**Background**

We sell automation equipment from a catalogue to schools, laboratories and small workshops. Customers ask for a six-axis collaborative table arm for 3 kg, delivered with a two-finger gripper and a depth camera on its own board. They want to lift it onto a bench and start teaching the same day.

**Goals**

- Carry 3 kg at the tool face, or a 1.4 kg workpiece in the gripper, at full stretch.
- Reach at least 500 mm from the base's turning axis to the tool face's centre.
- Turn at 150°/s or more in base, shoulder and elbow, and 300°/s in the wrist.
- Fold the elbow 140° either way.
- Turn the last joint without end with tools on the arm's own socket, and 150° each way with gripper and camera.
- Return to a taught point within 0.2 mm.
- If power fails at rest, the tool face sinks 25 mm at most.
- Fingers no thicker than 5 mm over their last 25 mm, to reach into racks.

**Constraints**

- 3,000 a year. Making cost below €7,000 without gripper, camera and control box.
- The whole set weighs 25 kg at most and stands on a bench 600 mm deep, within 800 mm of its length. Slow lessons must work unbolted; full speed may need bolts.
- Work beside people without a fence (ISO 10218-1). The arm is splash-proof to IP54.
- Our control box supplies 48 V DC, about 100 W in use and 300 W at peak, with a two-wire bus, through one 6.5 mm cable.
- Base: four M6 bolts on a 110 mm circle. Tool face: ISO 9409-1-50-4-M6. Tool socket: M8, eight poles.
- Bought gripper: 1.0 kg, 75 mm round base, 140 mm opening, 125 N a finger, own cable. Bought camera: 90 x 25 x 25 mm, 1/4-20 thread, own cable.

# The design

## What the load asks of each joint

The worst case is the arm stretched level with 1.4 kg in the fingers. The work then sits about 208 mm beyond the tool face. Gripper, camera and their mounts weigh 1.4 kg. I estimate 0.8 kg for each wrist module, 0.35 kg for the tool flange, 1.3 kg for the forearm with wrist 1, and 3.4 kg for the upper arm with the shoulder and elbow joints.

| Joint | Static torque at full stretch | Rated | Peak |
|---|---|---|---|
| Base | no weight to lift | 40 N m | 56 N m |
| Shoulder | 9.4 kg × 9.81 × 0.394 m = 36 N m | 40 | 56 |
| Elbow | 6.0 kg × 9.81 × 0.321 m = 19 N m | 22 | 28 |
| Wrist 1 | 4.75 kg × 9.81 × 0.152 m = 7.1 N m | 7.8 | 12 |
| Wrist 2 | 3.95 kg × 9.81 × 0.161 m = 6.2 N m | 7.8 | 12 |

Wrist 3 turns a load that lies nearly on its own axis. With 3 kg at the tool face the shoulder carries about 35 N m, so the gripper case governs.

## One joint, three sizes

| Option | Result |
|---|---|
| One large joint, six times | Its drive parts weigh 1.27 kg against 0.40 kg for a small set. The extra weight outboard adds 14 N m at the shoulder: 50 N m, over the rating. |
| Six separate designs | Lightest, but six sets of tools and spares. |
| **One layout in three sizes: two large, one medium, three small** | Fits the torques above. End bearings, encoder rings and all brake parts but the star and one wave spring are common to all six. |

The cost limit settles it. The barrels are 86, 75 and 63 mm across.

## Links that reach and fold

The links are 243.65 and 213.25 mm between axes. With the wrist's two 85.35 mm offsets and 81.9 mm to the tool face, reach is 575 mm in the arm's plane, or √(575² + 112²) = 586 mm from the base axis.

An elbow with both tubes in one plane would not fold far enough. At 140° the centre lines are 37 mm apart where the upper tube begins, and the tubes need 60 mm. I set the forearm 93 mm to the side instead. The wrist meets the shoulder at about 160°, so the control box stops the elbow at 140°. The gap is then about 75 mm, under the 100 mm that a hand needs, so the force on a trapped hand must be measured here too. The arm can also strike the board and itself. The elbow meets the board with the upper arm about 118° from upright. From the pose drawn, the fingers meet the board when wrist 1 turns about 40°, and the camera's bracket meets the housing of wrist 1 when wrist 2 turns about 80°. Fixed stops would cost the wrists too much travel, so the control box must limit each joint by the pose of the others; these limits are to be worked out.

The upper tube is 66 mm outside and 56 mm inside. If the shoulder brake slips at 112 N m, the thinnest section, at the O-ring groove, sees 112,000 / 12,700 mm³ = 9 MPa. Strength does not set the wall; the threads for the seam screws do.

## Gear and motor

A planetary gear with 5 arcminutes of play would let the tool move 0.85 mm at full reach. A 100:1 strain wave gear avoids that backlash, and its crossed roller bearing also carries the link.

- Motors of 0.6, 0.33 and 0.13 N m, with a third lost in the gear, give 40, 22 and 8.7 N m. The small gear limits the last to 7.8 N m.
- 180°/s needs 3,000 rpm at the motor, and 300°/s needs 5,000 rpm.
- 900 lines read four times over, times 100, give 0.001° at the joint, or 0.01 mm at full reach. A magnetic ring on the output tells which turn the motor is in.

Torque is judged from motor current, which saves six sensors but senses contact less finely. The force on a struck or trapped hand must be measured against ISO/TS 15066, and sets the speed near people; if lessons then drag, the joints need torque sensors.

## A brake that a small solenoid can release

A spring-applied disc brake on the large motor would need a coil that pulls off 115 N. I let a spring raise a 5 mm pin between the arms of a star, and clamp that star between two friction washers on the motor shaft. The pin's spring pushes 0.86 N when down; the solenoid gives 1 N on a 48 V pulse.

The clutch slips at 2 × 0.35 × 115 N × 9.3 mm = 0.75 N m. At the joint that is 0.75 × 100 × 1.5 = 112 N m, as the gear's friction helps to hold. The large gear bears 147 N m for a moment. The medium and small brakes slip at 60 and 24 N m, against 108 and 54 N m.

The pin must find a gap before it holds. With three arms a joint can turn up to 1.2°, a third of a motor turn. In all joints that would let the tool face sink 0.021 × (575 + 331 + 118) = 22 mm, and clutch slip at the shoulder alone would add 36 / (112 − 36) × 0.021 × 575 = 6 mm. The large joints therefore have stars with four arms, and turn 0.9° at most. The elbow has three arms, and needs four too. At 180°/s these leave the pin 3.7 ms, and it needs 3 ms to rise. At a wrist's 300°/s they would leave it 2.2 ms, so the wrists keep three arms. If a load leans on the pin, the motor must take it before the solenoid can push the pin down.

## Pieces, materials and processes

| Pieces | Material | Process and what it asks |
|---|---|---|
| Housings | A380 | Die cast, 18,000 a year: straight cores from three openings, 1.5° draft, seats machined |
| Elbow piece | A356 | Gravity die cast; no slide can leave the bend, so a sand core forms it |
| Base, tubes, tool flange | 6061-T6 | Turned, drilled; base also milled |
| Output flanges | 7075-T6 | Turned, drilled |
| End shields | 6061-T6 | Turned, milled |
| Rotor shafts; hollow axles | 42CrMo4; stainless 304 | Turned; shafts also milled and ground |
| Caps, camera bracket | PC-ABS, ABS | Injection moulded |
| Brake stars; washers | C45; phosphor bronze | Stamped; stars hardened |
| Brake pins | 42CrMo4 | Turned, hardened, ground |
| Heat plates | 5052-H32 | Stamped |
| Head and finger plates | 5052-H32 | Laser cut, drilled |
| Gaskets; flat rings; slide rings | Foam; NBR; PTFE | Die cut; moulded; turned and slit |
| Circuit boards; brake springs; finger pads | FR4; spring steel; NBR | Placed and reflowed; coiled; die cut |
| Board | Oak | Routed |

Gears, motors, bearings, seals, encoder rings, solenoids, slip ring, gripper and camera are bought.

## Standing on a bench

A steel plate 10 mm thick and of this outline would weigh 25 kg alone. Aluminium 12 mm thick weighs 10 kg and costs more than wood. Oak, 700 x 500 x 40 mm, weighs 8.9 kg. Steel inserts run right through it, so no wood lies in the bolts' clamp, and the same threads take bench bolts from below.

Stretched over the near edge, the arm leaves (13.3 kg × 0.25 m − 9.4 kg × 0.16 m) × 9.81 = 18 N m before it tips. I count on 15 N m. That suits slow moves only, and a hand pressing on the fingers with 15 / (0.586 + 0.208 − 0.25) = 28 N would tip it. So the control box starts each time with speed and reach limited so that neither tips the board; both limits are to be worked out. A password lifts them until the power is next cut, for the person who has checked the bench bolts. Nothing feels the bolts themselves, so a careless user could still run a loose board at full speed. This hazard stays open: the board needs a switch that only a bench bolt closes, and without it the control box must refuse full speed.

## Wires inside, tool cables outside

Four wires run from joint to joint through the hollow axles: 48 V, ground and the bus pair. Wrist 3 has a slip ring, so tools on the socket turn without end. Gripper and camera keep their own cables, strapped to both tubes and lashed round the wrist. With these on, wrist 3 is set to ±180°. Near a full turn of wrists 1 and 2 the loops bend tightly, which shortens the cables' life; how far these two may turn with the cables on must be worked out before release.

All axes at rated torque and full speed would deliver 2 × 126 + 69 + 3 × 41 = 444 W. With a third lost in the gears they would draw about 670 W, so the control box must plan moves within 300 W. A second processor on each drive board can cut the supply to motor gates and solenoid, and the brake then falls in.

## Assembly and service

1. Build each joint on the bench: front bearing, motor, end shield, gear, seal, flange, brake, encoders and board.
2. Bolt down the base. From there outward, add each joint and link, spigot into collar, and plug in its wires.
3. Before the next part goes on, tighten the seam's radial screws and cover them with a slide ring and a rubber ring. There are ten seams.
4. Close the caps. Clamp the bracket on the gripper, screw the gripper on, then add finger plates and camera.

With its cap off, a joint gives access to its board and plugs while it stays in the arm.

## Check against the brief

| Target | Verdict |
|---|---|
| 3 kg, or 1.4 kg in the gripper | Not shown yet: 36 of 40 N m at the shoulder and 7.1 of 7.8 at wrist 1 leave only about a tenth, on estimated masses. The parts must be weighed and the sums redone before release. Little is left for continuous hard acceleration. |
| Reach 500 mm | Met when bolted down: 586 mm. The limit for the loose board is to be worked out |
| 150 and 300°/s | Met by the drives: 180 and 300°/s, but not all axes at full torque at once. Usable only once the board has its bench bolt's switch |
| Elbow ±140° | Met: held to ±140° |
| Last joint | Met on the socket: endless. Set to ±180° with outside cables; their loops are to be tested at both ends of travel |
| Within 0.2 mm | To be tested |
| Sinks 25 mm at most | Missed: free play of shoulder, elbow and wrist 1 gives up to 0.0157 × 575 + 0.021 × (331 + 118) = 18.5 mm. Clutch slip adds 36 / (112 − 36) × 0.0157 × 575 + 19 / (60 − 19) × 0.021 × 331 + 7.1 / (24 − 7.1) × 0.021 × 118 = 8.5 mm, 27.0 mm in all. Four arms in the elbow's star would bring this to 16.7 + 7.7 = 24.4 mm, too close to count on, so the drop must be measured |
| Fingers 5 mm over 25 mm | Met: 4 mm with rubber, over 30 mm |
| 25 kg; bench space | Met: 21.3 kg; 700 x 500 mm board |
| Unbolted slow lessons | To be tested at the planned speeds and reach |
| ISO 10218-1; IP54 | To be tested |
| 48 V, 100 W in use, 300 W at peak | Voltage met; power to be tested |
| Base, tool face and socket; supply cable and bus; mounts for gripper and camera | Met: four M6 on 110 mm; ISO 9409-1-50-4-M6; M8, eight poles; 6.5 mm cable with one bus pair; coupling and collar for the 75 mm gripper base, 1/4-20 stud |
| €7,000 | Not costed; parts and labour must be priced before release. Served by the shared joint design, cast housings, moulded caps, current-based torque sensing and the oak board. |

One more weak spot: at 360°/s a wrist's star would leave the pin 2.7 ms, and the pin needs 3 ms to rise fully. The star might strike it partly raised. The control box therefore holds the wrists to 300°/s, which gives the pin 2.7 × 360 / 300 = 3.2 ms. This needs a test at full speed.

The elbow's four-armed star, the bench bolt's switch, the loose board's limits on speed and reach, and the limits that keep the arm off the board and itself are not in the model that follows yet. They, the contact forces, the measured drop, the weighed parts, the costing and the limits of wrists 1 and 2 with outside cables all hold up its release.

design.py (build123d, millimetres) builds the pieces and their assembly, and ends with product, the parts list, where each made piece names the folder of its shop programs. Its other words: bodies: what moves as one, the first standing still; joins: how the copies of a body hold; joints: a tree, each at 0 in the pose drawn; stops: copies that meet at the end of a range; loops: pins that close a linkage; couples: gears, screws, belts and cables; followers: pushed along until they touch; springs: their two ends; order: each copy with the way it comes from, and how far; show: about six seconds of the product at work; yearly: how many are made in a year; spec: the ratings, loads, sizes and flows of such a product; drives: what moves each axis; tools: tool points with their payload; harnesses: wires and cables with their ends, holds and runs, cut to length. Part 1 of 4:

FILE: design.py
"""Six-axis collaborative table arm, 3 kg, with a two-finger gripper and a depth camera, on an oak board."""
from dataclasses import dataclass
from functools import cache
from itertools import pairwise
from math import atan2, cos, degrees, dist, pi, radians, sin, tan

from build123d import *


# ---------------------------------------------------------------- axes and pose
SHOULDER_HEIGHT, UPPER_ARM, FOREARM, FOREARM_STEP, TOOL_FACE = 151.9, 243.65, 213.25, 93, 81.9
POSE = {"base": 9, "shoulder": 18, "elbow": 92, "wrist 1": 3, "wrist 2": -11, "wrist 3": -3}
TURN_LIMIT = 360
ELBOW_LIMIT = 140  # set in the controller; the wrist meets the shoulder at about 160
GEAR_RATIO = 100

# ---------------------------------------------------------------- threads and fits
PITCH = {2: 0.4, 2.5: 0.45, 3: 0.5, 4: 0.7, 5: 0.8, 6: 1}
CLEAR = {2: 2.4, 2.5: 2.9, 3: 3.4, 4: 4.5, 5: 5.5, 6: 6.6}
CAP_HEAD = {2: (3.8, 1.5), 2.5: (4.5, 2), 3: (5.5, 2.5), 4: (7, 3), 5: (8.5, 4), 6: (10, 5)}  # ISO 4762: head, key
PAN_HEAD = {2.5: (5, 2.1), 3: (5.6, 2.4)}  # ISO 7045 and 14583: across, high
NUT = {2: (4, 1.6), 3: (5.5, 2.4), 4: (7, 3.2)}  # ISO 4032: flats, high
SEAM_SCREW = {3: (5.6, 8), 4: (7.5, 10)}  # DIN 965: head, length
SEAM_SINK = 0.15  # heads lie this far under the collar's face
STANDOFF_AF = {2.5: 4.5, 3: 5.5}
SLIP, GLUE, PRESS, LEAD_IN = 0.04, 0.04, 0.03, 0.4  # fits on diameter, and the usual chamfer
REAM_SHORT = 0.6  # a reamer stops this far short of the drill
STOCK, DRAFT = 0.4, tan(radians(1.5))  # on die castings

# ---------------------------------------------------------------- joint modules
# A module's origin is where its axis (z, toward the cap) meets the axis of its side port (x).
SEAM_GAP, PORT_UNDER, HOUSING_WALL, MOTOR_TUBE_WALL, WEB = 0.3, 0.4, 2.2, 2.5, 5  # walls
RIB, PILLAR_BOSS, PILLAR_THREAD, WINDOW_WIDE = 2, 7, 7, 22
SLIDE_RING, RING_PLAY, FLAT_RING, RING_LIP = 0.5, 0.15, 1, 0.4
SLIDE_RING_SLIT = 1  # it lies between two screws
CORD, CORD_GROOVE, CORD_DEEP, CORD_LAND = 1, 1.3, 0.8, 0.6  # the O-ring on each spigot, squeezed by a fifth
CAP_WALL, CAP_CROWN, CAP_DRAFT, BEAD_OUT, BEAD_HIGH = 2, 1.2, tan(radians(2)), 0.8, 3.5
CAP_RIB, SCOOP_DRAFT = 0.6, 8  # the rib under the rear screw; the walls of the screws' scoops
GASKET, GASKET_GAP, GASKET_WIDE = 1.5, 1, 3.1  # closed-cell foam, squeezed by a third
FLANGE_DISC, PILOT_D, SEAL_WIDE, SEAL_HIGH = 5, 20, 4, 4
BEARING_BORE, BEARING_RING, BEARING_D, BEARING_WIDE, LIP, LIP_D = 15, 17.9, 24, 5, 1.5, 20.5  # 6802
BEARING_SEAT = BEARING_D - 0.01  # K7
SHAFT_BORE, MAGNET_SEAT, MAGNET_COLLAR, WINDING, AIR_GAP = 12, 17.5, 19.5, 3.5, 0.4
AXLE_D, AXLE_BORE, AXLE_COLLAR, AXLE_COLLAR_HIGH = 11, 9, 13.5, 1.5
CLIP, GROOVE_D, GROOVE_WIDE, GROOVE_LAND = 1, 14.3, 1.1, 1.5  # DIN 471, 15 x 1
SHIELD, SHIELD_HUB_D, SHIELD_HUB, END_SPRING = 4, 28, 7, 0.8
BOSS_INNER_R, BOSS_OUTER_R, BOSS_CUTTER, BOSS_ANGLE = 15, 26, 16, 50  # the brake's boss on the end shield
STAR, STAR_R, STAR_HUB_R, STAR_ARM, STAR_BORE = 1.5, 17.8, 11, 5, 15.2
WASHER, WASHER_D, SHAFT_FLATS = 1, 22, 14
SHIM, BRAKE_WAVE_D, BRAKE_WAVE, BRAKE_WAVE_FREE = 0.5, 19.5, 3, 5
PIN_R, PIN_D, PIN_LONG, PIN_BORE, PIN_HEAD, PIN_STROKE, GUIDE_FLOOR, VENT_D = 19, 5, 7.2, 3, 2, 2, 1, 1.5
SPRING_D, SPRING_WIRE, SPRING_COILS, SPRING_FREE = 2.8, 0.25, 15, 11.5
COIL, COIL_LEGS, COIL_FOOT, COIL_THREAD, COIL_SCREWS = 10, 3.5, 1.5, 4.5, [(2.5, -7.5), (2.5, 7.5)]
ARMATURE_D, PUSH_ROD_D, BUTTON_D = 4.5, 1.5, 3
MOTOR_RING_D, MOTOR_HUB_D, CODE_DISC, CODE_R, CODE_GAP = 26, 19, 0.6, 11.45, 1.7  # the code disc runs 0.75 under its reader, 0.65 in the wrists
OUTPUT_RING_D, OUTPUT_MAGNET, MAGNET_OVER_BOARD, SENSOR_R = 15, 4, 2, 10.8
HUB_SEAT, HUB_LIP, SET_SCREW = 2.6, 0.5, 2  # both encoders' hubs
PCB, PCB_BORE, LOWER_STANDOFF, UPPER_STANDOFF = 1.6, 16, 14, 6  # the board lifts off over the output ring and the wires' plugs
PLATE, PLATE_HUB_R, PLATE_ARM, PLATE_WING = 1.5, 11, 8, (18, 28)
FET_R, PAD_SIZE = 14.5, (4, 24, 5.5)  # the pad is squeezed 0.5 onto the transistors
NOTCH, NOTCH_NECK, GROMMET_D, GROMMET_LIP, GROMMET_SLIT = 6, 4.5, 8, 1.2, 0.1
GROMMET_BORE, WIDE_GROMMET_BORE, GROMMET_ASIDE, NECK_ANGLE = 2, 2.8, 3.3, -45
SLIP_RING_D, SLIP_RING_HOLE, SLIP_RING_PCD, SLIP_RING_LONG = 7.9, 8.2, 21, 26.5
PILLARS, MOTOR_LEADS, POWER_STAGE, BRAKE, KEY_WAY = (60, 180, 300), 150, 120, 240, 165  # degrees from the port

# Heights above the end shield's seat, alike in all modules
STAR_Z = BEARING_WIDE + SHIM + BRAKE_WAVE + WASHER
CLIP_Z = STAR_Z + STAR + WASHER
FLATS_Z = STAR_Z - WASHER - 1
GUIDE_TOP = STAR_Z - 0.5
PIN_Z = GUIDE_TOP - PIN_LONG
SPRING_FITTED = GUIDE_TOP - PIN_HEAD - GUIDE_FLOOR
COIL_Z = GUIDE_TOP + COIL_LEGS
PCB_Z = SHIELD + LOWER_STANDOFF
SHAFT_TOP = PCB_Z - CODE_GAP - HUB_LIP
OUTPUT_RING_Z = PCB_Z + PCB + MAGNET_OVER_BOARD - OUTPUT_MAGNET  # beside its sensor
AXLE_TOP = OUTPUT_RING_Z + OUTPUT_MAGNET + HUB_SEAT
PLATE_Z = PCB_Z + PCB + UPPER_STANDOFF


@dataclass(eq=False)
class Size:
    name: str
    d: float  # housing
    seam: float  # origin to the output seam
    port: float  # origin to the end of the port
    ring: float  # width of a seam's collar and rings
    blend: float  # fillet between barrel and port
    rim: float  # height of the cap's seat on the axis
    slope: float  # of that seat
    cap_top: float
    cap_tilt: float  # of the cap's crown
    cap_edge: float
    seam_screws: tuple  # count, thread
    gear: int  # catalogue size
    gear_long: float
    flex_d: float
    spline: float  # width of the teeth
    race_d: float
    race_wide: float
    bore: float  # seat of gear unit and seal
    gear_screws: tuple  # count, thread, length, circle
    flange_screws: tuple
    stator_d: float
    stator_long: float
    rotor_d: float
    ribs: tuple
    pillar_r: float
    pillar_m: float
    cap_standoffs: tuple  # on the three pillars
    plug_way: tuple  # depth and width of the gap in the board's rim through which the plugs come up

    def __post_init__(self):
        self.r = self.d / 2
        self.collar_r = self.r - 1.3
        self.spigot_r = self.r - 4
        self.socket = self.ring + 1.5
        self.screw_in = self.ring - self.seam_screws[1]
        self.mouth = SEAM_GAP - self.seam
        self.gear_z = FLANGE_DISC - self.seam
        self.web_z = self.gear_z + self.gear_long
        self.cam_z = self.web_z - 0.5 - self.spline
        self.axle_seat = FLANGE_DISC + self.race_wide - 1
        self.hub_z = self.web_z + LIP + BEARING_WIDE
        self.stator_z = self.hub_z + 1
        self.shield_z = self.stator_z + self.stator_long + 1
        self.tube_r = self.stator_d / 2 + MOTOR_TUBE_WALL
        self.disc_r = self.r - 3.5
        self.rise = self.r * tan(radians(self.slope))


LARGE = Size("Large", d=86, seam=64, port=56, ring=9.5, blend=5.5, rim=33.5, slope=14, cap_top=52, cap_tilt=14, cap_edge=6, seam_screws=(10, 4),
             gear=20, gear_long=28, flex_d=50.8, spline=7.5, race_d=59, race_wide=12, bore=78,
             gear_screws=(12, 3, 25, 71), flange_screws=(10, 4, 12, 44), stator_d=60, stator_long=26, rotor_d=36,
             ribs=(30, 90, 120, 150, 210, 240, 270, 330), pillar_r=35.5, pillar_m=3, cap_standoffs=(18, 6, 18), plug_way=(9, 10))
MEDIUM = Size("Medium", d=75, seam=46, port=54, ring=7, blend=8, rim=29, slope=18, cap_top=57, cap_tilt=0, cap_edge=12, seam_screws=(8, 3),
              gear=17, gear_long=24, flex_d=43.2, spline=6, race_d=49, race_wide=10, bore=68,
              gear_screws=(12, 3, 25, 61), flange_screws=(10, 3, 10, 36), stator_d=50, stator_long=20, rotor_d=30,
              ribs=(120, 240), pillar_r=30.5, pillar_m=3, cap_standoffs=(10, 10, 10), plug_way=(8.5, 10))
SMALL = Size("Small", d=63, seam=44, port=41.35, ring=7, blend=4.5, rim=27, slope=11, cap_top=41, cap_tilt=11, cap_edge=4, seam_screws=(6, 3),
             gear=14, gear_long=18.5, flex_d=35.6, spline=5, race_d=41, race_wide=8, bore=58,
             gear_screws=(6, 2.5, 20, 51), flange_screws=(6, 3, 10, 29), stator_d=42, stator_long=14, rotor_d=27,
             ribs=(120, 240), pillar_r=24.5, pillar_m=2.5, cap_standoffs=(6, 0, 6), plug_way=(6.5, 9))

# ---------------------------------------------------------------- links
BOARD_LONG, BOARD_WIDE, BOARD, BOARD_CORNER, BOARD_EDGE = 700, 500, 40, 130, 1
INSERT_D, INSERT_HOLE, INSERT_PITCH, DOWEL_SEAT = 14, 11, 3.5, 4.9
BASE_D, BASE_FOOT, BASE_PCD, BOLT_POCKET_D, BOLT_SEAT = 128, 14, 110, 11, 16
POCKET_LIP_D, POCKET_LIP_OUT, POCKET_LIP_Z = 12, 1.5, 22.5  # the pockets' thin outer lip is cut back
BASE_HIGH = SHOULDER_HEIGHT - LARGE.seam
BASE_BORE, BASE_FLOOR, BASE_DOWEL, DOWEL_DEEP = 68, 16, 5, 8
SUPPLY_CABLE, SLOT_WIDE, SLOT_HIGH, INLET_Y = 6.5, 10, 11, 26  # the cable's slot under the back of the base
CLAMP_Y, CLAMP_SIZE, CLAMP_PITCH, CLAMP_GRIP, CLAMP_RECESS = 50, (24, 9, 10), 16, 7, (30, 14, 5)
FILTER_D, FILTER_FLAT, FILTER_PCD, FLOOR_THREAD = 62, 18, 52, 7
EARTH_AT, EARTH_POST, EARTH_TAG, TIE_POST = (-16, 23), 18, 0.8, 40
UPPER_TUBE_D, UPPER_TUBE_BORE, UPPER_MOUTH, FORE_TUBE_D, FORE_TUBE_BORE = 66, 56, 63, 54, 44  # bores
TUBE_RIM, LARGE_FLARE, SMALL_FLARE, FLARE_R = 2.5, 13, 5, 8
ELBOW_BEND = FOREARM_STEP - MEDIUM.seam - MEDIUM.ring
ELBOW_PORT = ELBOW_BEND + SMALL.ring
ELBOW_WALL, ELBOW_END_WALL, ELBOW_STOCK = 3.5, 5.3, 1.1
UPPER_TUBE = UPPER_ARM - LARGE.port - MEDIUM.port
FORE_TUBE = FOREARM - ELBOW_PORT - SMALL.port
TOOL_LONG = TOOL_FACE - SMALL.seam
TOOL_PCD, TOOL_RECESS_D, TOOL_RECESS, TOOL_PIN, TOOL_PIN_DEEP, TOOL_THREAD = 50, 31.5, 6, 6, 6, 8  # ISO 9409-1-50-4-M6
TOOL_FLOOR, TOOL_LEDGE, TOOL_LEDGE_D, TOOL_ROOM_D, TOOL_PCB_D, TOOL_PCB_PCD = 14, 2.5, 36, 50, 48, 41.5
LEDGE_THREAD = 5.5
SOCKET_M, SOCKET_PITCH, SOCKET_Z, SOCKET_SEAT, SOCKET_SPOT = 8, 0.5, 24, 30.5, 12  # M8 tool socket

# ---------------------------------------------------------------- tooling; z along the tool, x toward the camera
GRIPPER_D, COUPLING, GRIPPER_BASE, PALM, PALM_THICK, PALM_SLOT = 75, 11, 34, 72, 39, 28.4
GRIPPER_SCREWS, GRIPPER_PCD, GRIPPER_GRIP, COUPLING_GRIP = (20, 160, 200, 340), 63, 28, 6
KNUCKLE_AT, LINK_AT, KNUCKLE_LONG, KNUCKLE_LEAD, LINK_LONG = (30.6, 54.9), (12.7, 61.4), 31.5, 50, 100
LINK_ANGLE, LINK_SHUT, LINK_OPEN = 21, -2.6, 40.7  # 0 to 140 between the pads
WRAP = 20  # an outer bar yields so far on its knuckle, and the tip curls round the work
KNUCKLE_WIDE, TONGUE_WIDE, FINGER_WIDE, LINK_WIDE, TIP_WIDE, NAIL_WIDE = 20, 9, 27, 36, 20, 14
EYE_D, TONGUE, CHEEK, PANEL_DEEP, PIVOT_D, PIVOT_PLAY, SIDE_PLAY = 11, 13, 3.2, 2, 5, 0.06, 0.1
TIP_SPRING_D, TIP_SPRING_WIRE, TIP_SPRING_LEG = 7.4, 1, 10
TIP_LONG, BLADE_LONG, BLADE, BLADE_IN, BLADE_Z, BLADE_SCREWS = 36, 60, 3, 4, 6, (15, 29)
FINGER_PAD = 1
COLLAR_WALL, COLLAR_FROM, COLLAR_TO, SLIT = 2.5, 13, 40, 2
COLLAR_BORE, COLLAR_MIDDLE = GRIPPER_D + SLIP, (COLLAR_FROM + COLLAR_TO) / 2
TOWER_STEP, TOWER_TOP, TOWER_WIDE, TOWER_NECK, NECK_TO = 50, 91, 56, 42, 35
TOWER_WALL, TOWER_RIB, TOWER_FILLET = 2.5, 1.6, 1.3
PINCH_AT = (44.5, 24)  # the collar's clamp screw: x, z
BRIDGE_WIDE, BRIDGE_LONG, BRIDGE_WALL, BRIDGE_GAP = 9.4, 9, 1.8, 3.2  # it traps the nut of the cable clip
CLIP_WIDE, CLIP_BAND, CLIP_EYE = 8, 0.8, (8, -1.25)
HEAD_PLATE, PLATE_MIDDLE, PLATE_SCREWS = (42, 20, 6), 25, [(-12, -4), (-12, 5)]
HEAD_ASIDE, BALL_Z, HEAD_HIGH, HEAD_STUD, CAMERA, CAMERA_TILT = 7, 18, 32, 5.5, (25, 90, 25), 38
STRAP_WIDE, STRAP, UPPER_STRAP, FORE_STRAP, TOOL_CABLE = 3.6, 1.2, 94, 127, 4.2
LASHING_R, LASHINGS = 35.2, {"rear": (90, -1, 15), "top": (215, -2, 0), "under": (350, 1.5, 12)}  # ties on the wrist strap: angle, offset, skew


# ================================================================ sketches and patterns
def polar(r, angle):
    return r * cos(radians(angle)), r * sin(radians(angle))


def outline(points, plane=Plane.XY):
    """A closed sketch through (u, v) points; a third number rounds that corner."""
    with BuildSketch(plane) as sketch:
        with BuildLine():
            Polyline(*[p[:2] for p in points], close=True)
        make_face()
        for u, v, radius in (p for p in points if len(p) == 3):
            fillet(sketch.vertices().sort_by_distance((u, v, 0))[0], radius)
    return sketch.sketch


def section_rz(points):
    return outline(points, Plane.XZ)


def band(r0, r1, z0, z1):
    return section_rz([(r0, z0), (r1, z0), (r1, z1), (r0, z1)])


def turned(profile):
    """The section between an outside and an inside line, both listed from the bottom up."""
    outside, inside = profile
    return section_rz(outside + inside[::-1])


def tapped(m, deep):
    """Half section of a blind thread that runs down from z = 0, with its deeper core hole."""
    core, end = (m - PITCH[m]) / 2, -deep - 2 * PITCH[m]
    return section_rz([(0, 0), (m / 2, 0), (m / 2, -deep), (core, -deep), (core, end), (0, end - 0.6 * core)])


def cutter(half_section):
    with BuildPart() as tool:
        revolve(half_section, Axis.Z)
    return tool.part


def bolt_circle(screws):
    count, _, _, circle = screws
    return [polar(circle / 2, (k + 0.5) * 360 / count) for k in range(count)]


def pillars(s):
    return [polar(s.pillar_r, a) for a in PILLARS]


def cap_bosses(s):
    """Where the cap's bosses bear on the pillars, x outward."""
    return [Rot(0, 0, a) * Pos(s.pillar_r, 0, s.shield_z + PLATE_Z + PLATE + high) for a, high in zip(PILLARS, s.cap_standoffs)]


def seam_places(s, r):
    """A seam's radial screws at radius r, z outward. The seam's origin is the collar's end, its z points to the spigot's owner."""
    count = s.seam_screws[0]
    return [Rot(0, 0, (k + 0.5) * 360 / count) * Pos(r, 0, -s.screw_in) * Rot(0, 90, 0) for k in range(count)]


def collar_holes(s, seam):
    """The countersinks lie wholly under the rings."""
    m = s.seam_screws[1]
    head, shank, over = SEAM_SCREW[m][0] / 2, CLEAR[m] / 2 - 0.1, 0.1
    hole = cutter(section_rz([(0, 3), (head + over, 3), (head + over, over), (shank, shank - head), (shank, -3), (0, -3)]))
    return [seam * at * hole for at in seam_places(s, s.collar_r - SEAM_SINK)]


def spigot_holes(s, seam):
    hole = cutter(band(0, s.seam_screws[1] / 2, -9, 1))
    return [seam * at * hole for at in seam_places(s, s.spigot_r)]


def collar_cuts(s, seam):
    """What is machined off a cast collar: the rings' seat, the end face and the socket."""
    return seam * cutter(section_rz([(0, -s.socket), (s.spigot_r, -s.socket), (s.spigot_r, -LEAD_IN), (s.spigot_r + LEAD_IN, 0), (s.collar_r, 0),
                                     (s.collar_r, -s.ring), (s.r + 1, -s.ring), (s.r + 1, 2), (0, 2)]))


def cord_groove(s, seam):
    return seam * cutter(band(s.spigot_r - CORD_DEEP, s.spigot_r, -CORD_LAND - CORD_GROOVE, -CORD_LAND))


def port_seam(s):
    return Pos(s.port, 0, 0) * Rot(0, 90, 0)


def rim_plane(s, above=0.0):
    """The cap's seat, highest at the port."""
    return Plane((0, 0, s.rim), x_dir=(cos(radians(s.slope)), 0, sin(radians(s.slope))),
                 z_dir=(-sin(radians(s.slope)), 0, cos(radians(s.slope)))).offset(above)


UP = (Align.CENTER, Align.CENTER, Align.MIN)
BASE_BOLTS = [polar(BASE_PCD / 2, a) for a in (45, 135, 225, 315)]
POCKET_LIPS = [polar(BASE_PCD / 2 + POCKET_LIP_OUT, a) for a in (45, 135, 225, 315)]
BASE_DOWELS = [polar(BASE_PCD / 2, a) for a in (0, 180)]
FILTER_SCREWS = [polar(FILTER_PCD / 2, a) for a in (20, 160, 270)]
CLAMP_SCREWS = [(side * CLAMP_PITCH / 2, CLAMP_Y) for side in (-1, 1)]
TOOL_BOLTS = [polar(TOOL_PCD / 2, a) for a in (45, 135, 225, 315)]
TOOL_PCB_SCREWS = [polar(TOOL_PCB_PCD / 2, a) for a in (75, 180, 285)]
SLIP_RING_SCREWS = [polar(SLIP_RING_PCD / 2, a) for a in PILLARS]
BRAKE_AT = Rot(0, 0, BRAKE) * Pos(PIN_R, 0, 0)
COIL_HOLES = [tuple((BRAKE_AT * Pos(*p)).position)[:2] for p in COIL_SCREWS]
SOCKET_AT = Pos(SOCKET_SEAT, 0, SOCKET_Z) * Rot(0, 90, 0)
ELBOW_IN = Pos(0, 0, -ELBOW_BEND - MEDIUM.ring) * Rot(180, 0, 0)
ELBOW_OUT = Pos(ELBOW_PORT, 0, 0) * Rot(0, 90, 0)


# ================================================================ joint housings
@cache
def housing_skin(s):
    """Barrel and side port, blended, cut off at the cap's seat; with the stock on mouth and collar."""
    with BuildPart() as skin:
        with Locations((0, 0, s.mouth - STOCK)):
            Cylinder(s.r, s.seam + s.cap_top + 10, rotation=(0, 0, 180), align=UP)
        with BuildSketch(Plane((0, 0, 0), x_dir=(0, 0, 1), z_dir=(1, 0, 0))):
            Circle(s.r - PORT_UNDER / 2)
        extrude(amount=s.port)
        fillet([e for e in skin.edges() if e.geom_type not in (GeomType.CIRCLE, GeomType.LINE)], s.blend)
        split(bisect_by=Plane.YZ.offset(s.port - s.ring), keep=Keep.BOTTOM)
        with Locations(port_seam(s) * Pos(0, 0, -s.ring)):
            Cylinder(s.collar_r + STOCK, s.ring + STOCK, align=UP)
        split(bisect_by=rim_plane(s), keep=Keep.BOTTOM)
    return skin.part


@cache
def gear_room(s, out=5):
    """Cored from the output end."""
    r, z0, z1 = s.bore / 2 - STOCK, s.mouth - STOCK, s.web_z - STOCK
    return cutter(section_rz([(0, z0 - out), (r + out * DRAFT, z0 - out), (r - (z1 - z0) * DRAFT, z1, 1), (0, z1)]))


@cache
def motor_room(s, out=5):
    """Cored from the cap end; it leaves the motor tube, the bearing hub, three pillar bosses and the ribs."""
    top, floor, seat = s.rim + s.rise, s.web_z + WEB, s.shield_z + STOCK
    wall, ledge = s.r - HOUSING_WALL, s.stator_z + WINDING + STOCK
    stator, bearing, lip = s.stator_d / 2 - STOCK, BEARING_D / 2 - STOCK, LIP_D / 2 - STOCK
    with BuildPart() as room:
        revolve(section_rz([
            (0, top + out), (wall + out * DRAFT, top + out), (wall - (top - floor) * DRAFT, floor, 1),
            (s.tube_r + (seat - floor) * DRAFT, floor, 0.8), (s.tube_r, seat), (stator, seat),
            (stator - (seat - ledge) * DRAFT, ledge), (stator - 0.9, ledge), (stator - 1.1, s.hub_z, 0.8),
            (bearing, s.hub_z), (bearing - 0.3, s.web_z + LIP + STOCK), (lip, s.web_z + LIP + STOCK),
            (lip - 0.2, s.web_z - STOCK), (0, s.web_z - STOCK)]), Axis.Z)
        for angles, wide, high in ((PILLARS, PILLAR_BOSS, seat), (s.ribs, RIB, s.shield_z - 6)):
            foot = wide / 2 + (high - floor + 1) * DRAFT
            for angle in angles:
                across = Plane.YZ.rotated((0, 0, angle)).offset(s.stator_d / 2 + 1)
                extrude(outline([(-foot, floor - 1), (foot, floor - 1), (wide / 2, high), (-wide / 2, high)], across), amount=15, mode=Mode.SUBTRACT)
        # slot for the stator's lead lug
        across, low = Plane.YZ.rotated((0, 0, MOTOR_LEADS)).offset(stator - 2), s.shield_z - 1 - WINDING
        extrude(outline([(-NOTCH / 2, low), (NOTCH / 2, low), (NOTCH / 2 + 0.5, seat + 1), (-NOTCH / 2 - 0.5, seat + 1)], across), amount=6)
    return room.part


@cache
def port_room(s, out=5):
    """Cored from the port, down to the barrel, with a window for the wires."""
    r, end, low, top = s.spigot_r - 0.6, s.port + STOCK, s.web_z + WEB + 6, s.spigot_r - 6
    with BuildPart() as room:
        with Locations(Rot(0, 90, 0)):
            Cone(r - end * DRAFT, r + out * DRAFT, end + out, align=UP)
        Cylinder(s.r, 2 * s.d, rotation=(0, 0, 180), mode=Mode.SUBTRACT)
        with BuildPart() as window:
            with BuildSketch(Plane.YZ.offset(s.r + 1)):
                with Locations((0, (low + top) / 2)):
                    RectangleRounded(WINDOW_WIDE, top - low, 5)
            extrude(amount=-12, taper=3)
            Cylinder(s.r - 5, 2 * s.d, rotation=(0, 0, 180), mode=Mode.SUBTRACT)
    return room.part


def housing(s):
    with BuildPart() as part:
        add(housing_skin(s))
        for room in (gear_room(s), motor_room(s), port_room(s)):
            add(room, mode=Mode.SUBTRACT)
        # mouth, gear seat, bearing seat, stator seat
        bore, bearing, stator = s.bore / 2, BEARING_SEAT / 2, s.stator_d / 2
        revolve(section_rz([
            (0, s.mouth - 1), (s.r + 1, s.mouth - 1), (s.r + 1, s.mouth), (bore + LEAD_IN, s.mouth), (bore, s.mouth + LEAD_IN), (bore, s.web_z),
            (LIP_D / 2, s.web_z), (LIP_D / 2, s.web_z + LIP), (bearing, s.web_z + LIP), (bearing, s.hub_z - LEAD_IN), (bearing + 1, s.hub_z + 1 - LEAD_IN),
            (bearing + 1, s.stator_z + WINDING), (stator, s.stator_z + WINDING), (stator, s.shield_z - LEAD_IN), (stator + LEAD_IN, s.shield_z),
            (s.disc_r + 0.2, s.shield_z), (s.disc_r + 0.2, s.shield_z + 1), (0, s.shield_z + 1)]), Axis.Z, mode=Mode.SUBTRACT)
        add(collar_cuts(s, port_seam(s)), mode=Mode.SUBTRACT)
        add(collar_holes(s, port_seam(s)), mode=Mode.SUBTRACT)
        with Locations(*[(x, y, s.web_z) for x, y in bolt_circle(s.gear_screws)]):
            Cylinder(s.gear_screws[1] / 2, WEB + 1.5, align=UP, mode=Mode.SUBTRACT)
        with Locations(*[(x, y, s.shield_z) for x, y in pillars(s)]):
            add(cutter(tapped(s.pillar_m, PILLAR_THREAD)), mode=Mode.SUBTRACT)
    return part.part


# ================================================================ caps, gaskets, seam rings
def cap_dome(s, wall=0.0):
    """The cap's drafted side and its crown, from well below its seat; with a wall, the room inside."""
    low, high, crown = s.rim - s.rise - 5, s.cap_top + 2 * s.rise, s.r ** 2 / (2 * CAP_CROWN)
    with BuildPart() as dome:
        foot = s.r - wall + 5 * CAP_DRAFT
        revolve(section_rz([(0, low), (foot, low), (foot - (high - low) * CAP_DRAFT, high), (0, high)]), Axis.Z)
        with Locations(Pos(0, 0, s.cap_top) * Rot(0, -s.cap_tilt, 0) * Pos(0, 0, -crown)):
            Sphere(crown - wall, rotation=(0, 90, 0), mode=Mode.INTERSECT)
        fillet(max((e for e in dome.edges() if e.center().Z > low + 1), key=lambda e: e.length), s.cap_edge - wall)
    return dome.part


def scoops(s, above, wall):
    with BuildSketch(*[at * Pos(0, 0, above) for at in cap_bosses(s)]) as floors:
        with Locations((5, 0)):
            SlotCenterToCenter(10, PAN_HEAD[s.pillar_m][0] + 0.6 + 2 * wall)
    return floors.sketch


@cache
def cap_skin(s):
    """The cap as a solid: dome, bead along the seat, rib under the rear screw, and three scoops for the screws, open to the side."""
    with BuildPart() as skin:
        low, high = s.rim - s.rise - 2, s.rim + s.rise + 8
        revolve(section_rz([(0, low), (s.r + BEAD_OUT + 0.2, low), (s.r + BEAD_OUT + 0.2 - (high - low) * CAP_DRAFT / 2, high), (0, high)]), Axis.Z)
        split(bisect_by=rim_plane(s, GASKET_GAP + BEAD_HIGH), keep=Keep.BOTTOM)
        fillet(skin.faces().filter_by(GeomType.PLANE).sort_by(Axis.Z)[-1].edges(), 0.8)
        add(cap_dome(s))
        rear = cap_bosses(s)[1] * Pos(0, 0, CAP_WALL - 0.3)
        rib, tall = s.r - s.pillar_r + CAP_RIB, rear.position.Z - low
        add(rear * cutter(section_rz([(0, -tall), (rib, -tall), (rib - tall * CAP_DRAFT, 0, 2), (0, 0)])))
        split(bisect_by=rim_plane(s, GASKET_GAP), keep=Keep.TOP)
        extrude(scoops(s, CAP_WALL, 0), amount=12, taper=-SCOOP_DRAFT, mode=Mode.SUBTRACT)
        with Locations(*cap_bosses(s)):
            Cone(CLEAR[s.pillar_m] / 2 - 0.05, CLEAR[s.pillar_m] / 2, CAP_WALL, align=UP, mode=Mode.SUBTRACT)
    return skin.part


@cache
def cap_room(s):
    """The room under the cap, less the screw bosses, which run out to the side wall."""
    with BuildPart() as room:
        add(cap_dome(s, CAP_WALL))
        extrude(scoops(s, 0, 1.2), amount=12, taper=-SCOOP_DRAFT, mode=Mode.SUBTRACT)
    return room.part


def cap(s):
    with BuildPart() as part:
        add(cap_skin(s))
        add(cap_room(s), mode=Mode.SUBTRACT)
    return part.part


def gasket_radii(s, inset=0.0):
    return (s.r - inset) / cos(radians(s.slope)), s.r - inset


def gasket(s):
    with BuildPart() as part:
        with BuildSketch():
            Ellipse(*gasket_radii(s))
            Ellipse(*gasket_radii(s, GASKET_WIDE), mode=Mode.SUBTRACT)
        extrude(amount=GASKET)
    return part.part


def sleeve(r0, r1, z0, z1):
    with BuildPart() as part:
        revolve(band(r0, r1, z0, z1), Axis.Z)
    return part.part


def slide_ring(s):
    """Slit, so that it opens round the collar, over the screws' heads."""
    with BuildPart() as part:
        revolve(band(s.collar_r, s.collar_r + SLIDE_RING, RING_PLAY - s.ring, -RING_PLAY), Axis.Z)
        Box(s.d, SLIDE_RING_SLIT, s.ring, align=(Align.MIN, Align.CENTER, Align.MAX), mode=Mode.SUBTRACT)
    return part.part


def seam_seal(s):
    with BuildPart() as part:
        Torus(s.spigot_r - CORD / 2, CORD / 2)
    return part.part


def flat_ring(s):
    """Drawn as moulded; it is stretched over the slide ring, on which its two lips press."""
    r0, r1 = s.collar_r + SLIDE_RING, s.collar_r + SLIDE_RING + FLAT_RING
    lips = [corner for z in (-1, 1 - s.ring) for corner in ((r0, z + 0.6), (r0 - RING_LIP, z), (r0, z - 0.6))]
    with BuildPart() as part:
        revolve(section_rz([(r0, -s.ring), (r1, -s.ring, 0.4), (r1, 0, 0.4), (r0, 0), *lips]), Axis.Z)
    return part.part


# ================================================================ inside a joint
def output_flange_profile(s):
    """z = 0 is the seam: spigot below, seal land and gear pilot above."""
    spigot, land, pilot = s.spigot_r - SLIP / 2, s.bore / 2 - SEAL_WIDE, (PILOT_D - SLIP) / 2
    recess, top = s.collar_r - SEAM_SCREW[s.seam_screws[1]][1] - 0.2, s.axle_seat
    return ([(spigot - 0.3, -s.socket), (spigot, 0.3 - s.socket), (spigot, 0), (land, 0), (land, FLANGE_DISC - 0.6), (land - 0.3, FLANGE_DISC),
             (pilot, FLANGE_DISC), (pilot, top - LEAD_IN), (pilot - LEAD_IN, top)],
            [(recess, -s.socket), (recess, 0), (AXLE_D / 2 + LEAD_IN, 0), (AXLE_D / 2, LEAD_IN), (AXLE_D / 2, top)])


def output_flange(s):
    with BuildPart() as part:
        revolve(turned(output_flange_profile(s)), Axis.Z)
        with Locations(*bolt_circle(s.flange_screws)):
            Hole(CLEAR[s.flange_screws[1]] / 2)
        add([*spigot_holes(s, Location()), cord_groove(s, Location())], mode=Mode.SUBTRACT)
    return part.part


def axle_profile(s):
    """z = 0 is the seam. Pressed into the output flange's long hub, it carries the output encoder and shields the wires from the rotor."""
    seat, stem, bore, top = (AXLE_D + PRESS) / 2, (AXLE_D - SLIP) / 2, AXLE_BORE / 2, s.seam + s.shield_z + AXLE_TOP
    return ([(AXLE_COLLAR / 2, -AXLE_COLLAR_HIGH), (AXLE_COLLAR / 2, 0), (seat, 0), (seat, s.axle_seat), (stem, s.axle_seat + 1), (stem, top - 0.2), (stem - 0.2, top)],
            [(bore + 0.8, -AXLE_COLLAR_HIGH), (bore, 0.8 - AXLE_COLLAR_HIGH), (bore, top - LEAD_IN), (bore + LEAD_IN, top)])


def axle(s):
    with BuildPart() as part:
        revolve(turned(axle_profile(s)), Axis.Z)
    return part.part


def rotor_shaft_profile(s):
    journal, seat, collar = BEARING_BORE / 2 + 0.005, (MAGNET_SEAT - GLUE) / 2, MAGNET_COLLAR / 2  # journals k5
    low, magnet, top = s.cam_z - CLIP - GROOVE_LAND, s.stator_z + WINDING - 0.5, s.shield_z + SHAFT_TOP
    return ([(journal - LEAD_IN, low), (journal, low + LEAD_IN), (journal, s.hub_z), (seat, s.hub_z), (seat, s.hub_z + 1), (collar, s.hub_z + 2),
             (collar, magnet), (seat, magnet), (seat, s.shield_z - 0.3), (seat - 0.3, s.shield_z), (journal, s.shield_z),
             (journal, top - 0.3), (journal - 0.3, top)],
            [(SHAFT_BORE / 2, low), (SHAFT_BORE / 2, top)])


def clip_grooves(s):
    """Lower edges of the two grooves: one clip keeps the wave generator on, the other the brake's stack."""
    return [s.cam_z - CLIP, s.shield_z + CLIP_Z + CLIP - GROOVE_WIDE]


def rotor_shaft(s):
    with BuildPart() as part:
        revolve(turned(rotor_shaft_profile(s)), Axis.Z)
        for z in clip_grooves(s):
            revolve(band(GROOVE_D / 2, BEARING_BORE, z, z + GROOVE_WIDE), Axis.Z, mode=Mode.SUBTRACT)
        # two flats drive the friction washers, and one takes the code disc's set screw
        with Locations((0, 0, s.shield_z + FLATS_Z)), GridLocations(SHAFT_FLATS + 2, 0, 2, 1):
            Box(2, BEARING_BORE, SHAFT_TOP, align=UP, mode=Mode.SUBTRACT)
    return part.part


def end_shield_profile(s):
    """z = 0 is its seat on the motor tube, in which the pilot centres it."""
    pilot, bearing, deep = (s.stator_d - SLIP) / 2, BEARING_D / 2, BEARING_WIDE + END_SPRING
    return ([(pilot - 0.3, -LIP), (pilot, 0.3 - LIP), (pilot, 0), (s.disc_r, 0), (s.disc_r, SHIELD), (BOSS_OUTER_R, SHIELD), (BOSS_OUTER_R, GUIDE_TOP)],
            [(s.stator_d / 2 - 1.5, -LIP), (s.stator_d / 2 - 1.5, 0), (bearing + LEAD_IN, 0), (bearing, LEAD_IN), (bearing, deep),
             (LIP_D / 2, deep), (LIP_D / 2, SHIELD_HUB), (BOSS_INNER_R, SHIELD_HUB), (BOSS_INNER_R, GUIDE_TOP)])


def lead_notch(s):
    """The motor leads' way past the end shield and the board."""
    with BuildSketch() as notch:
        with Locations(Rot(0, 0, MOTOR_LEADS) * Pos(s.pillar_r + 3, 0)):
            SlotCenterToCenter(6, NOTCH)
    return notch.sketch


def end_shield(s):
    """Its ridge is milled away but for a boss, which guides the brake pin right up to the star and carries the solenoid."""
    with BuildPart() as part:
        revolve(turned(end_shield_profile(s)), Axis.Z)
        with BuildSketch(Plane.XY.offset(SHIELD)):
            with BuildLine(mode=Mode.PRIVATE):
                path = CenterArc((0, 0), (SHIELD_HUB_D + BOSS_CUTTER) / 2, BRAKE + BOSS_ANGLE, 360 - 2 * BOSS_ANGLE)
            SlotArc(path, BOSS_CUTTER)
        extrude(amount=GUIDE_TOP, mode=Mode.SUBTRACT)
        extrude(lead_notch(s), amount=SHIELD, mode=Mode.SUBTRACT)
        with Locations(*pillars(s)):
            Hole(CLEAR[s.pillar_m] / 2)
        with Locations(BRAKE_AT * Pos(0, 0, GUIDE_TOP)):
            Hole(PIN_D / 2, GUIDE_TOP - GUIDE_FLOOR - REAM_SHORT)
            Hole(PIN_D / 2 - 0.1, GUIDE_TOP - GUIDE_FLOOR)
            Hole(VENT_D / 2)
        with Locations(*[(x, y, GUIDE_TOP) for x, y in COIL_HOLES]):
            add(cutter(tapped(2, COIL_THREAD)), mode=Mode.SUBTRACT)
    return part.part


def brake_star(arms):
    """The pin takes 3 ms to rise. A gap between four arms takes 3.7 ms to pass at 3000 rpm, and one between three 3.2 ms at 5000."""
    with BuildPart() as part:
        with BuildSketch() as flat:
            Circle(STAR_HUB_R)
            with PolarLocations((STAR_R + STAR_ARM) / 2, arms, 180 / arms):
                SlotOverall(STAR_R - STAR_ARM, STAR_ARM)
            fillet([v for v in flat.vertices() if abs(Vector(v).length - STAR_HUB_R) < 0.01 and abs(v.Y) > 0.01], 2)
        extrude(amount=STAR)
        Hole(STAR_BORE / 2)
    return part.part


@cache
def make_brake_star():
    return brake_star(3)


@cache
def make_four_arm_star():
    """For the large joints, which turn more slowly than the wrists and must hold sooner."""
    return brake_star(4)


@cache
def make_friction_washer():
    with BuildPart() as part:
        Cylinder(WASHER_D / 2, WASHER, align=UP)
        with BuildSketch():
            Circle(STAR_BORE / 2)
            Rectangle(SHAFT_FLATS + STAR_BORE - BEARING_BORE, WASHER_D, mode=Mode.INTERSECT)
        extrude(amount=WASHER, mode=Mode.SUBTRACT)
    return part.part


def brake_pin_profile():
    """A cup over its spring. Raised, 5.2 of it stay in the guide, and the star strikes its solid head 1.25 above that."""
    r, bore, seat = (PIN_D - 0.06) / 2, PIN_BORE / 2, PIN_LONG - PIN_HEAD
    return ([(r - 0.2, 0), (r, 0.2), (r, PIN_LONG - 0.2), (r - 0.2, PIN_LONG)], [(bore, 0), (bore, seat), (0, seat), (0, PIN_LONG)])


@cache
def make_brake_pin():
    with BuildPart() as part:
        revolve(turned(brake_pin_profile()), Axis.Z)
    return part.part


@cache
def make_brake_spring():
    return sleeve(SPRING_D / 2 - SPRING_WIRE, SPRING_D / 2, 0, SPRING_FITTED)


def round_board(d, screws, m):
    with BuildPart() as part:
        Cylinder(d / 2, PCB, align=UP)
        with Locations(*screws):
            Hole(m / 2 + 0.1)
    return part.part


def port_grommet(s):
    """Its seat lies beside the plugs' way; x points through the seat's neck."""
    y = s.plug_way[1] / 2 + GROMMET_ASIDE
    return Pos(((s.disc_r - NOTCH / 2 - 1.5) ** 2 - y ** 2) ** 0.5, y) * Rot(0, 0, NECK_ANGLE)


def drive_board(s):
    with BuildPart() as part:
        add(round_board(2 * s.disc_r, pillars(s), s.pillar_m))
        Hole(PCB_BORE / 2)
        with BuildSketch():
            add(lead_notch(s))
            with Locations((s.disc_r, 0)):
                RectangleRounded(2 * s.plug_way[0], s.plug_way[1], 1)
            with Locations(port_grommet(s)):
                Circle(NOTCH / 2)
                Rectangle(NOTCH + 2, NOTCH_NECK, align=(Align.MIN, Align.CENTER))
            with Locations(BRAKE_AT * Pos(15, 0)):
                RectangleRounded(COIL + 31, COIL + 1, 1)
        extrude(amount=PCB, mode=Mode.SUBTRACT)
    return part.part


def heat_plate(s, slip_ring=False):
    """Three arms to the pillars and a wing over the transistors; in the middle the seat of the wires' grommet, or of the slip ring."""
    with BuildPart() as part:
        with BuildSketch() as flat:
            Circle(PLATE_HUB_R)
            with PolarLocations(s.pillar_r / 2, len(PILLARS), PILLARS[0]):
                SlotCenterToCenter(s.pillar_r, PLATE_ARM)
            with Locations(Rot(0, 0, POWER_STAGE) * Pos(PLATE_WING[0] / 2 + 3, 0)):
                RectangleRounded(PLATE_WING[0] - 6, PLATE_WING[1], 3)
            fillet([v for v in flat.vertices() if abs(Vector(v).length - PLATE_HUB_R) < 0.01 and abs(v.Y) > 0.01], 2)
            with Locations(*pillars(s)):
                Circle(CLEAR[s.pillar_m] / 2, mode=Mode.SUBTRACT)
            if slip_ring:
                Circle(SLIP_RING_HOLE / 2, mode=Mode.SUBTRACT)
                with Locations(*SLIP_RING_SCREWS):
                    Circle(CLEAR[2] / 2, mode=Mode.SUBTRACT)
            else:  # the grommet, with its wires, is pushed in and out through the neck
                Circle(NOTCH / 2, mode=Mode.SUBTRACT)
                Rectangle(PLATE_HUB_R + 1, NOTCH_NECK, align=(Align.MIN, Align.CENTER), mode=Mode.SUBTRACT)
                fillet([v for v in flat.vertices() if v.X > 0 and abs(abs(v.Y) - NOTCH_NECK / 2) < 0.01], 0.8)
        extrude(amount=PLATE)
    return part.part


@cache
def make_slip_ring_plate():
    return heat_plate(SMALL, slip_ring=True)


# ================================================================ board, base, tubes, elbow, tool flange
def board_corners():
    x, y, c = BOARD_LONG / 2, BOARD_WIDE / 2, BOARD_CORNER
    return [(c - x, -y), (x - c, -y), (x, c - y), (x, y - c), (x - c, y), (c - x, y), (-x, y - c), (-x, c - y)]


@cache
def make_oak_board():
    """Cut from a worktop of glued oak staves."""
    with BuildPart() as part:
        extrude(outline(board_corners()), amount=BOARD)
        chamfer(part.edges().group_by(Axis.Z)[-1], BOARD_EDGE)
        with Locations(*BASE_BOLTS):
            Hole(INSERT_HOLE / 2)
        with Locations(*[(x, y, BOARD) for x, y in BASE_DOWELS]):
            Hole(DOWEL_SEAT / 2, DOWEL_DEEP + 1)
    return part.part


def collar_lines(s, end):
    """A turned collar that ends at that height: its outside and its inside, from the bottom up."""
    return ([(s.r, end - s.ring), (s.collar_r, end - s.ring), (s.collar_r, end)],
            [(s.spigot_r, end - s.socket), (s.spigot_r, end - LEAD_IN), (s.spigot_r + LEAD_IN, end)])


def base_profile():
    outside, inside = collar_lines(LARGE, BASE_HIGH)
    return ([(BASE_D / 2 - 0.5, 0), (BASE_D / 2, 0.5), (BASE_D / 2, BASE_FOOT, 20), *outside],
            [(0, 0), (0, BASE_FLOOR), (BASE_BORE / 2, BASE_FLOOR), (BASE_BORE / 2, BASE_HIGH - LARGE.socket), *inside])


@cache
def make_base_bracket():
    with BuildPart() as part:
        revolve(turned(base_profile()), Axis.Z)
        with Locations(*[(x, y, BASE_HIGH) for x, y in BASE_BOLTS]):
            CounterBoreHole(CLEAR[6] / 2, BOLT_POCKET_D / 2, BASE_HIGH - BOLT_SEAT)
        with Locations(*[(x, y, BASE_HIGH) for x, y in POCKET_LIPS]):
            Hole(POCKET_LIP_D / 2, BASE_HIGH - POCKET_LIP_Z)
        with Locations(*BASE_DOWELS):
            Cylinder(BASE_DOWEL / 2, DOWEL_DEEP, align=UP, mode=Mode.SUBTRACT)
            Cylinder(BASE_DOWEL / 2 - 0.1, DOWEL_DEEP + REAM_SHORT, align=UP, mode=Mode.SUBTRACT)
        # the supply cable's slot, the recess of its clamp, and the inlet through the floor
        with BuildSketch():
            with Locations((0, INLET_Y)):
                Rectangle(SLOT_WIDE, BASE_D / 2, align=(Align.CENTER, Align.MIN))
            with Locations((0, CLAMP_Y)):
                RectangleRounded(*CLAMP_RECESS)
        extrude(amount=SLOT_HIGH, mode=Mode.SUBTRACT)
        with Locations((0, INLET_Y)):
            Cylinder(SLOT_WIDE / 2, BASE_FLOOR, align=UP, mode=Mode.SUBTRACT)
        with Locations(*[Pos(x, y, BASE_FLOOR) for x, y in (*FILTER_SCREWS, EARTH_AT)], *[Pos(x, y, SLOT_HIGH) * Rot(180, 0, 0) for x, y in CLAMP_SCREWS]):
            add(cutter(tapped(3, FLOOR_THREAD)), mode=Mode.SUBTRACT)
        add(collar_holes(LARGE, Pos(0, 0, BASE_HIGH)), mode=Mode.SUBTRACT)
    return part.part


@cache
def make_filter_board():
    with BuildPart() as part:
        add(round_board(FILTER_D, FILTER_SCREWS, 3))
        split(bisect_by=Plane.ZX.offset(FILTER_FLAT), keep=Keep.BOTTOM)
    return part.part


@cache
def make_tool_board():
    return round_board(TOOL_PCB_D, TOOL_PCB_SCREWS, 2.5)


def tube_end(s, d, flare):
    """Spigot, rim and flare of a tube whose seam is z = 0."""
    spigot, end = s.spigot_r - SLIP / 2, 0.2 - s.socket
    return [(spigot - 0.3, end), (spigot, end + 0.3), (spigot, 0), (s.r, 0), (s.r, TUBE_RIM, 2), (d / 2, TUBE_RIM + flare, FLARE_R)]


def far_end(points, length):
    return [(r, length - z, *rest) for r, z, *rest in points[::-1]]


def upper_tube_profile():
    outside = tube_end(LARGE, UPPER_TUBE_D, LARGE_FLARE) + far_end(tube_end(MEDIUM, UPPER_TUBE_D, SMALL_FLARE), UPPER_TUBE)
    return outside, [(UPPER_MOUTH / 2, outside[0][1]), (UPPER_MOUTH / 2, 8), (UPPER_TUBE_BORE / 2, 14), (UPPER_TUBE_BORE / 2, outside[-1][1])]


def forearm_tube_profile():
    end = tube_end(SMALL, FORE_TUBE_D, SMALL_FLARE)
    outside = end + far_end(end, FORE_TUBE)
    return outside, [(FORE_TUBE_BORE / 2, outside[0][1]), (FORE_TUBE_BORE / 2, outside[-1][1])]


def far_seam(length):
    return Pos(0, 0, length) * Rot(180, 0, 0)


def tube(profile, near, far, length):
    with BuildPart() as part:
        revolve(turned(profile), Axis.Z)
        for s, seam in ((near, Location()), (far, far_seam(length))):
            add([*spigot_holes(s, seam), cord_groove(s, seam)], mode=Mode.SUBTRACT)
    return part.part


@cache
def make_upper_arm_tube():
    return tube(upper_tube_profile(), LARGE, MEDIUM, UPPER_TUBE)

@cache
def make_forearm_tube():
    return tube(forearm_tube_profile(), SMALL, SMALL, FORE_TUBE)


@cache
def elbow_sweep(hollow=False, rows=9):
    """A quarter bend that narrows from the medium to the small module; hollow gives the room inside."""
    with BuildPart() as bend:
        for k in range(rows):
            t = k / (rows - 1)
            wall = ELBOW_END_WALL - (ELBOW_END_WALL - ELBOW_WALL) * sin(pi * t) ** 2
            with BuildSketch(Pos(ELBOW_BEND, 0, -ELBOW_BEND) * Rot(0, 90 * t, 0) * Pos(-ELBOW_BEND, 0, 0)):
                Circle(MEDIUM.r + (SMALL.r - MEDIUM.r) * t * t * (3 - 2 * t) - wall * hollow)
        loft()
    return bend.part


ELBOW_ENDS = ((MEDIUM, ELBOW_IN), (SMALL, ELBOW_OUT))


def elbow_skin():
    with BuildPart() as skin:
        add(elbow_sweep())
        for s, seam in ELBOW_ENDS:
            with Locations(seam * Pos(0, 0, -s.ring)):
                Cylinder(s.collar_r + ELBOW_STOCK, s.ring + ELBOW_STOCK, align=UP)
    return skin.part


def elbow_room(prints=5):
    with BuildPart() as room:
        add(elbow_sweep(hollow=True))
        for s, seam in ELBOW_ENDS:
            with Locations(seam * Pos(0, 0, -s.ring - 0.1)):
                Cylinder(s.r - ELBOW_END_WALL + 0.2, s.ring + prints, align=UP)
    return room.part


@cache
def make_elbow_piece():
    with BuildPart() as part:
        add(elbow_skin())
        add(elbow_room(), mode=Mode.SUBTRACT)
        for s, seam in ELBOW_ENDS:
            add(collar_cuts(s, seam), mode=Mode.SUBTRACT)
            add(collar_holes(s, seam), mode=Mode.SUBTRACT)
    return part.part


def tool_flange_profile():
    """z = 0 is the tool face."""
    outside, inside = collar_lines(SMALL, TOOL_LONG)
    recess, ledge, room = TOOL_RECESS_D / 2, TOOL_LEDGE_D / 2, TOOL_ROOM_D / 2
    return ([(SMALL.r - 0.6, 0), (SMALL.r, 0.6), *outside],
            [(recess + LEAD_IN, 0), (recess, LEAD_IN), (recess, TOOL_RECESS), (0, TOOL_RECESS), (0, TOOL_FLOOR), (ledge, TOOL_FLOOR),
             (ledge, TOOL_FLOOR + TOOL_LEDGE), (room, TOOL_FLOOR + TOOL_LEDGE), (room, TOOL_LONG - SMALL.socket), *inside])


@cache
def make_tool_flange():
    with BuildPart() as part:
        revolve(turned(tool_flange_profile()), Axis.Z)
        with Locations(*[Pos(x, y, 0) * Rot(180, 0, 0) for x, y in TOOL_BOLTS]):
            add(cutter(tapped(6, TOOL_THREAD)), mode=Mode.SUBTRACT)
        with Locations((TOOL_PCD / 2, 0)):
            Cylinder(TOOL_PIN / 2, TOOL_PIN_DEEP, align=UP, mode=Mode.SUBTRACT)
            Cylinder(TOOL_PIN / 2 - 0.1, TOOL_PIN_DEEP + REAM_SHORT, align=UP, mode=Mode.SUBTRACT)
        with Locations(*[(x, y, TOOL_FLOOR + TOOL_LEDGE) for x, y in TOOL_PCB_SCREWS]):
            add(cutter(tapped(2.5, LEDGE_THREAD)), mode=Mode.SUBTRACT)
        with Locations(SOCKET_AT):
            add(cutter(section_rz([(0, 3), (SOCKET_SPOT / 2, 3), (SOCKET_SPOT / 2, 0), (SOCKET_M / 2, 0), (SOCKET_M / 2, -8), (0, -8)])), mode=Mode.SUBTRACT)
        add(collar_holes(SMALL, Pos(0, 0, TOOL_LONG)), mode=Mode.SUBTRACT)
    return part.part


# ================================================================ the owner's tooling
def drafted(sketch, low, high):
    """A sketch drawn both ways from the bracket's parting plane."""
    with BuildPart() as block:
        for end in (low, high):
            extrude(Pos(0, 0, COLLAR_MIDDLE) * sketch, amount=end - COLLAR_MIDDLE, taper=1)
    return block.part


def bracket_plan():
    """Collar, shoulder and neck in one outline; the slit beside the neck leaves the near shoulder as the clamp's ear."""
    wide, neck, end = TOWER_WIDE / 2, TOWER_NECK / 2, TOWER_TOP + STOCK
    with BuildSketch() as plan:
        Circle(COLLAR_BORE / 2 + COLLAR_WALL)
        add(outline([(0, -wide), (TOWER_STEP, -wide, 4), (TOWER_STEP + 5, -neck, 3), (end, -neck, 4), (end, neck, 4), (0, neck)]))
        add(outline([(0, neck + SLIT), (TOWER_STEP, neck + SLIT, 1.5), (TOWER_STEP, wide, 1.5), (0, wide)]))
        fillet([v for v in plan.vertices() if abs(abs(v.Y) - wide) < 0.01 and v.X < COLLAR_BORE / 2], 8)
        Circle(COLLAR_BORE / 2 - STOCK, mode=Mode.SUBTRACT)
        with Locations((0, neck)):
            Rectangle(TOWER_STEP, SLIT, align=(Align.MIN, Align.MIN), mode=Mode.SUBTRACT)
        fillet([v for v in plan.vertices() if neck - 0.01 < v.Y < neck + SLIT + 0.01 and v.X < COLLAR_BORE / 2], TOWER_FILLET)
    return plan.sketch


def tower_pockets():
    """Cored from the fingers' side, on both sides of a rib across the neck."""
    wide, neck, end, floor = TOWER_WIDE / 2 - TOWER_WALL, TOWER_NECK / 2 - TOWER_WALL, TOWER_TOP - TOWER_WALL, COLLAR_FROM + TOWER_WALL
    with BuildPart() as pockets:
        with BuildSketch(Plane.XY.offset(floor)) as plan:
            add(outline([(0, -wide), (TOWER_STEP - 1.5, -wide), (TOWER_STEP + 3.5, -neck), (end, -neck), (end, neck), (0, neck)]))
            Circle(COLLAR_BORE / 2 + COLLAR_WALL, mode=Mode.SUBTRACT)
            with Locations((TOWER_STEP + 12, 0)):
                Rectangle(TOWER_RIB + 0.6, TOWER_WIDE, mode=Mode.SUBTRACT)
            fillet([v for v in plan.vertices() if abs(v.Y) > 0.01], 2)
        extrude(amount=COLLAR_TO - floor + 1, taper=-1)
        fillet(pockets.edges().group_by(Axis.Z)[0], TOWER_FILLET)
    return pockets.part


BRIDGE_TOP = COLLAR_BORE / 2 + COLLAR_WALL + BRIDGE_GAP + BRIDGE_WALL


@cache
def bracket_moulding():
    """A thin slit collar round the gripper's base, with a stepped tower for the camera and a bridge for its cable's clip."""
    post, foot = BRIDGE_WIDE / 2, COLLAR_BORE / 2 + 1
    with BuildPart() as part:
        add(drafted(bracket_plan(), COLLAR_FROM, COLLAR_TO))
        fillet(part.edges().group_by(Axis.Z)[0], 0.8)
        extrude(section_rz([(TOWER_STEP, COLLAR_TO + 1), (TOWER_STEP + 2, NECK_TO, 2), (TOWER_TOP + 1, NECK_TO), (TOWER_TOP + 1, COLLAR_TO + 1)]),
                amount=TOWER_WIDE, both=True, mode=Mode.SUBTRACT)
        add(tower_pockets(), mode=Mode.SUBTRACT)
        half = [(post, BRIDGE_TOP, 1), (post, foot), (post - BRIDGE_WALL, foot), (post - BRIDGE_WALL, BRIDGE_TOP - BRIDGE_WALL)]
        add(drafted(outline([(-x, *rest) for x, *rest in half] + half[::-1]), COLLAR_MIDDLE - BRIDGE_LONG / 2, COLLAR_MIDDLE + BRIDGE_LONG / 2))
    return part.part


TOWER_END = Location(Plane((TOWER_TOP, 0, PLATE_MIDDLE), x_dir=(0, 1, 0), z_dir=(1, 0, 0)))
PINCH = Pos(PINCH_AT[0], TOWER_WIDE / 2, PINCH_AT[1]) * Rot(-90, 0, 0)
PINCH_GRIP = (TOWER_WIDE - TOWER_NECK) / 2 + TOWER_WALL
BRIDGE = Pos(0, BRIDGE_TOP, COLLAR_MIDDLE) * Rot(-90, 0, 0)
BRACKET_HOLES = (*[(TOWER_END * Pos(x, y), CLEAR[3], TOWER_WALL + 2) for x, y in PLATE_SCREWS], (PINCH, CLEAR[4], PINCH_GRIP + 2), (BRIDGE, CLEAR[3], BRIDGE_WALL + 1.5))


@cache
def make_camera_bracket():
    with BuildPart() as part:
        add(bracket_moulding())
        Hole(COLLAR_BORE / 2)
        split(bisect_by=Plane(TOWER_END), keep=Keep.BOTTOM)
        for at, d, deep in BRACKET_HOLES:
            with Locations(at):
                Hole(d / 2, deep)
    return part.part


@cache
def make_head_plate():
    """Screwed to the tower's top, it gives the ball head a metal thread."""
    long, wide, thick = HEAD_PLATE
    with BuildPart() as part:
        with BuildSketch():
            RectangleRounded(long, wide, 3)
        extrude(amount=thick)
        with Locations(*PLATE_SCREWS):
            Hole(CLEAR[3] / 2)
        with Locations((HEAD_ASIDE, 0)):
            Hole(3)
    return part.part


def finger_blank(thick, hole):
    with BuildPart() as part:
        with BuildSketch():
            with Locations((BLADE_Z + BLADE_LONG / 2, 0)):
                RectangleRounded(BLADE_LONG, TIP_WIDE + 2, 3)
            with Locations(*[(z, 0) for z in BLADE_SCREWS]):
                Circle(hole / 2, mode=Mode.SUBTRACT)
        extrude(amount=thick)
    return part.part


@cache
def make_finger_plate():
    return finger_blank(BLADE, 3)


@cache
def make_finger_pad():
    return finger_blank(FINGER_PAD, 4)


# ================================================================ bought: gear units, motors, bearings, brakes, encoders
def roller_track(s, way):
    """The vee of the crossed rollers, from the bottom up; way is +1 on the outer ring, -1 on the inner."""
    r, z, half = s.race_d / 2 + way * 0.015, s.gear_z + 0.5 + s.race_wide / 2, s.race_wide / 4
    return [(r, z - half), (r - half, z), (r, z + half)]
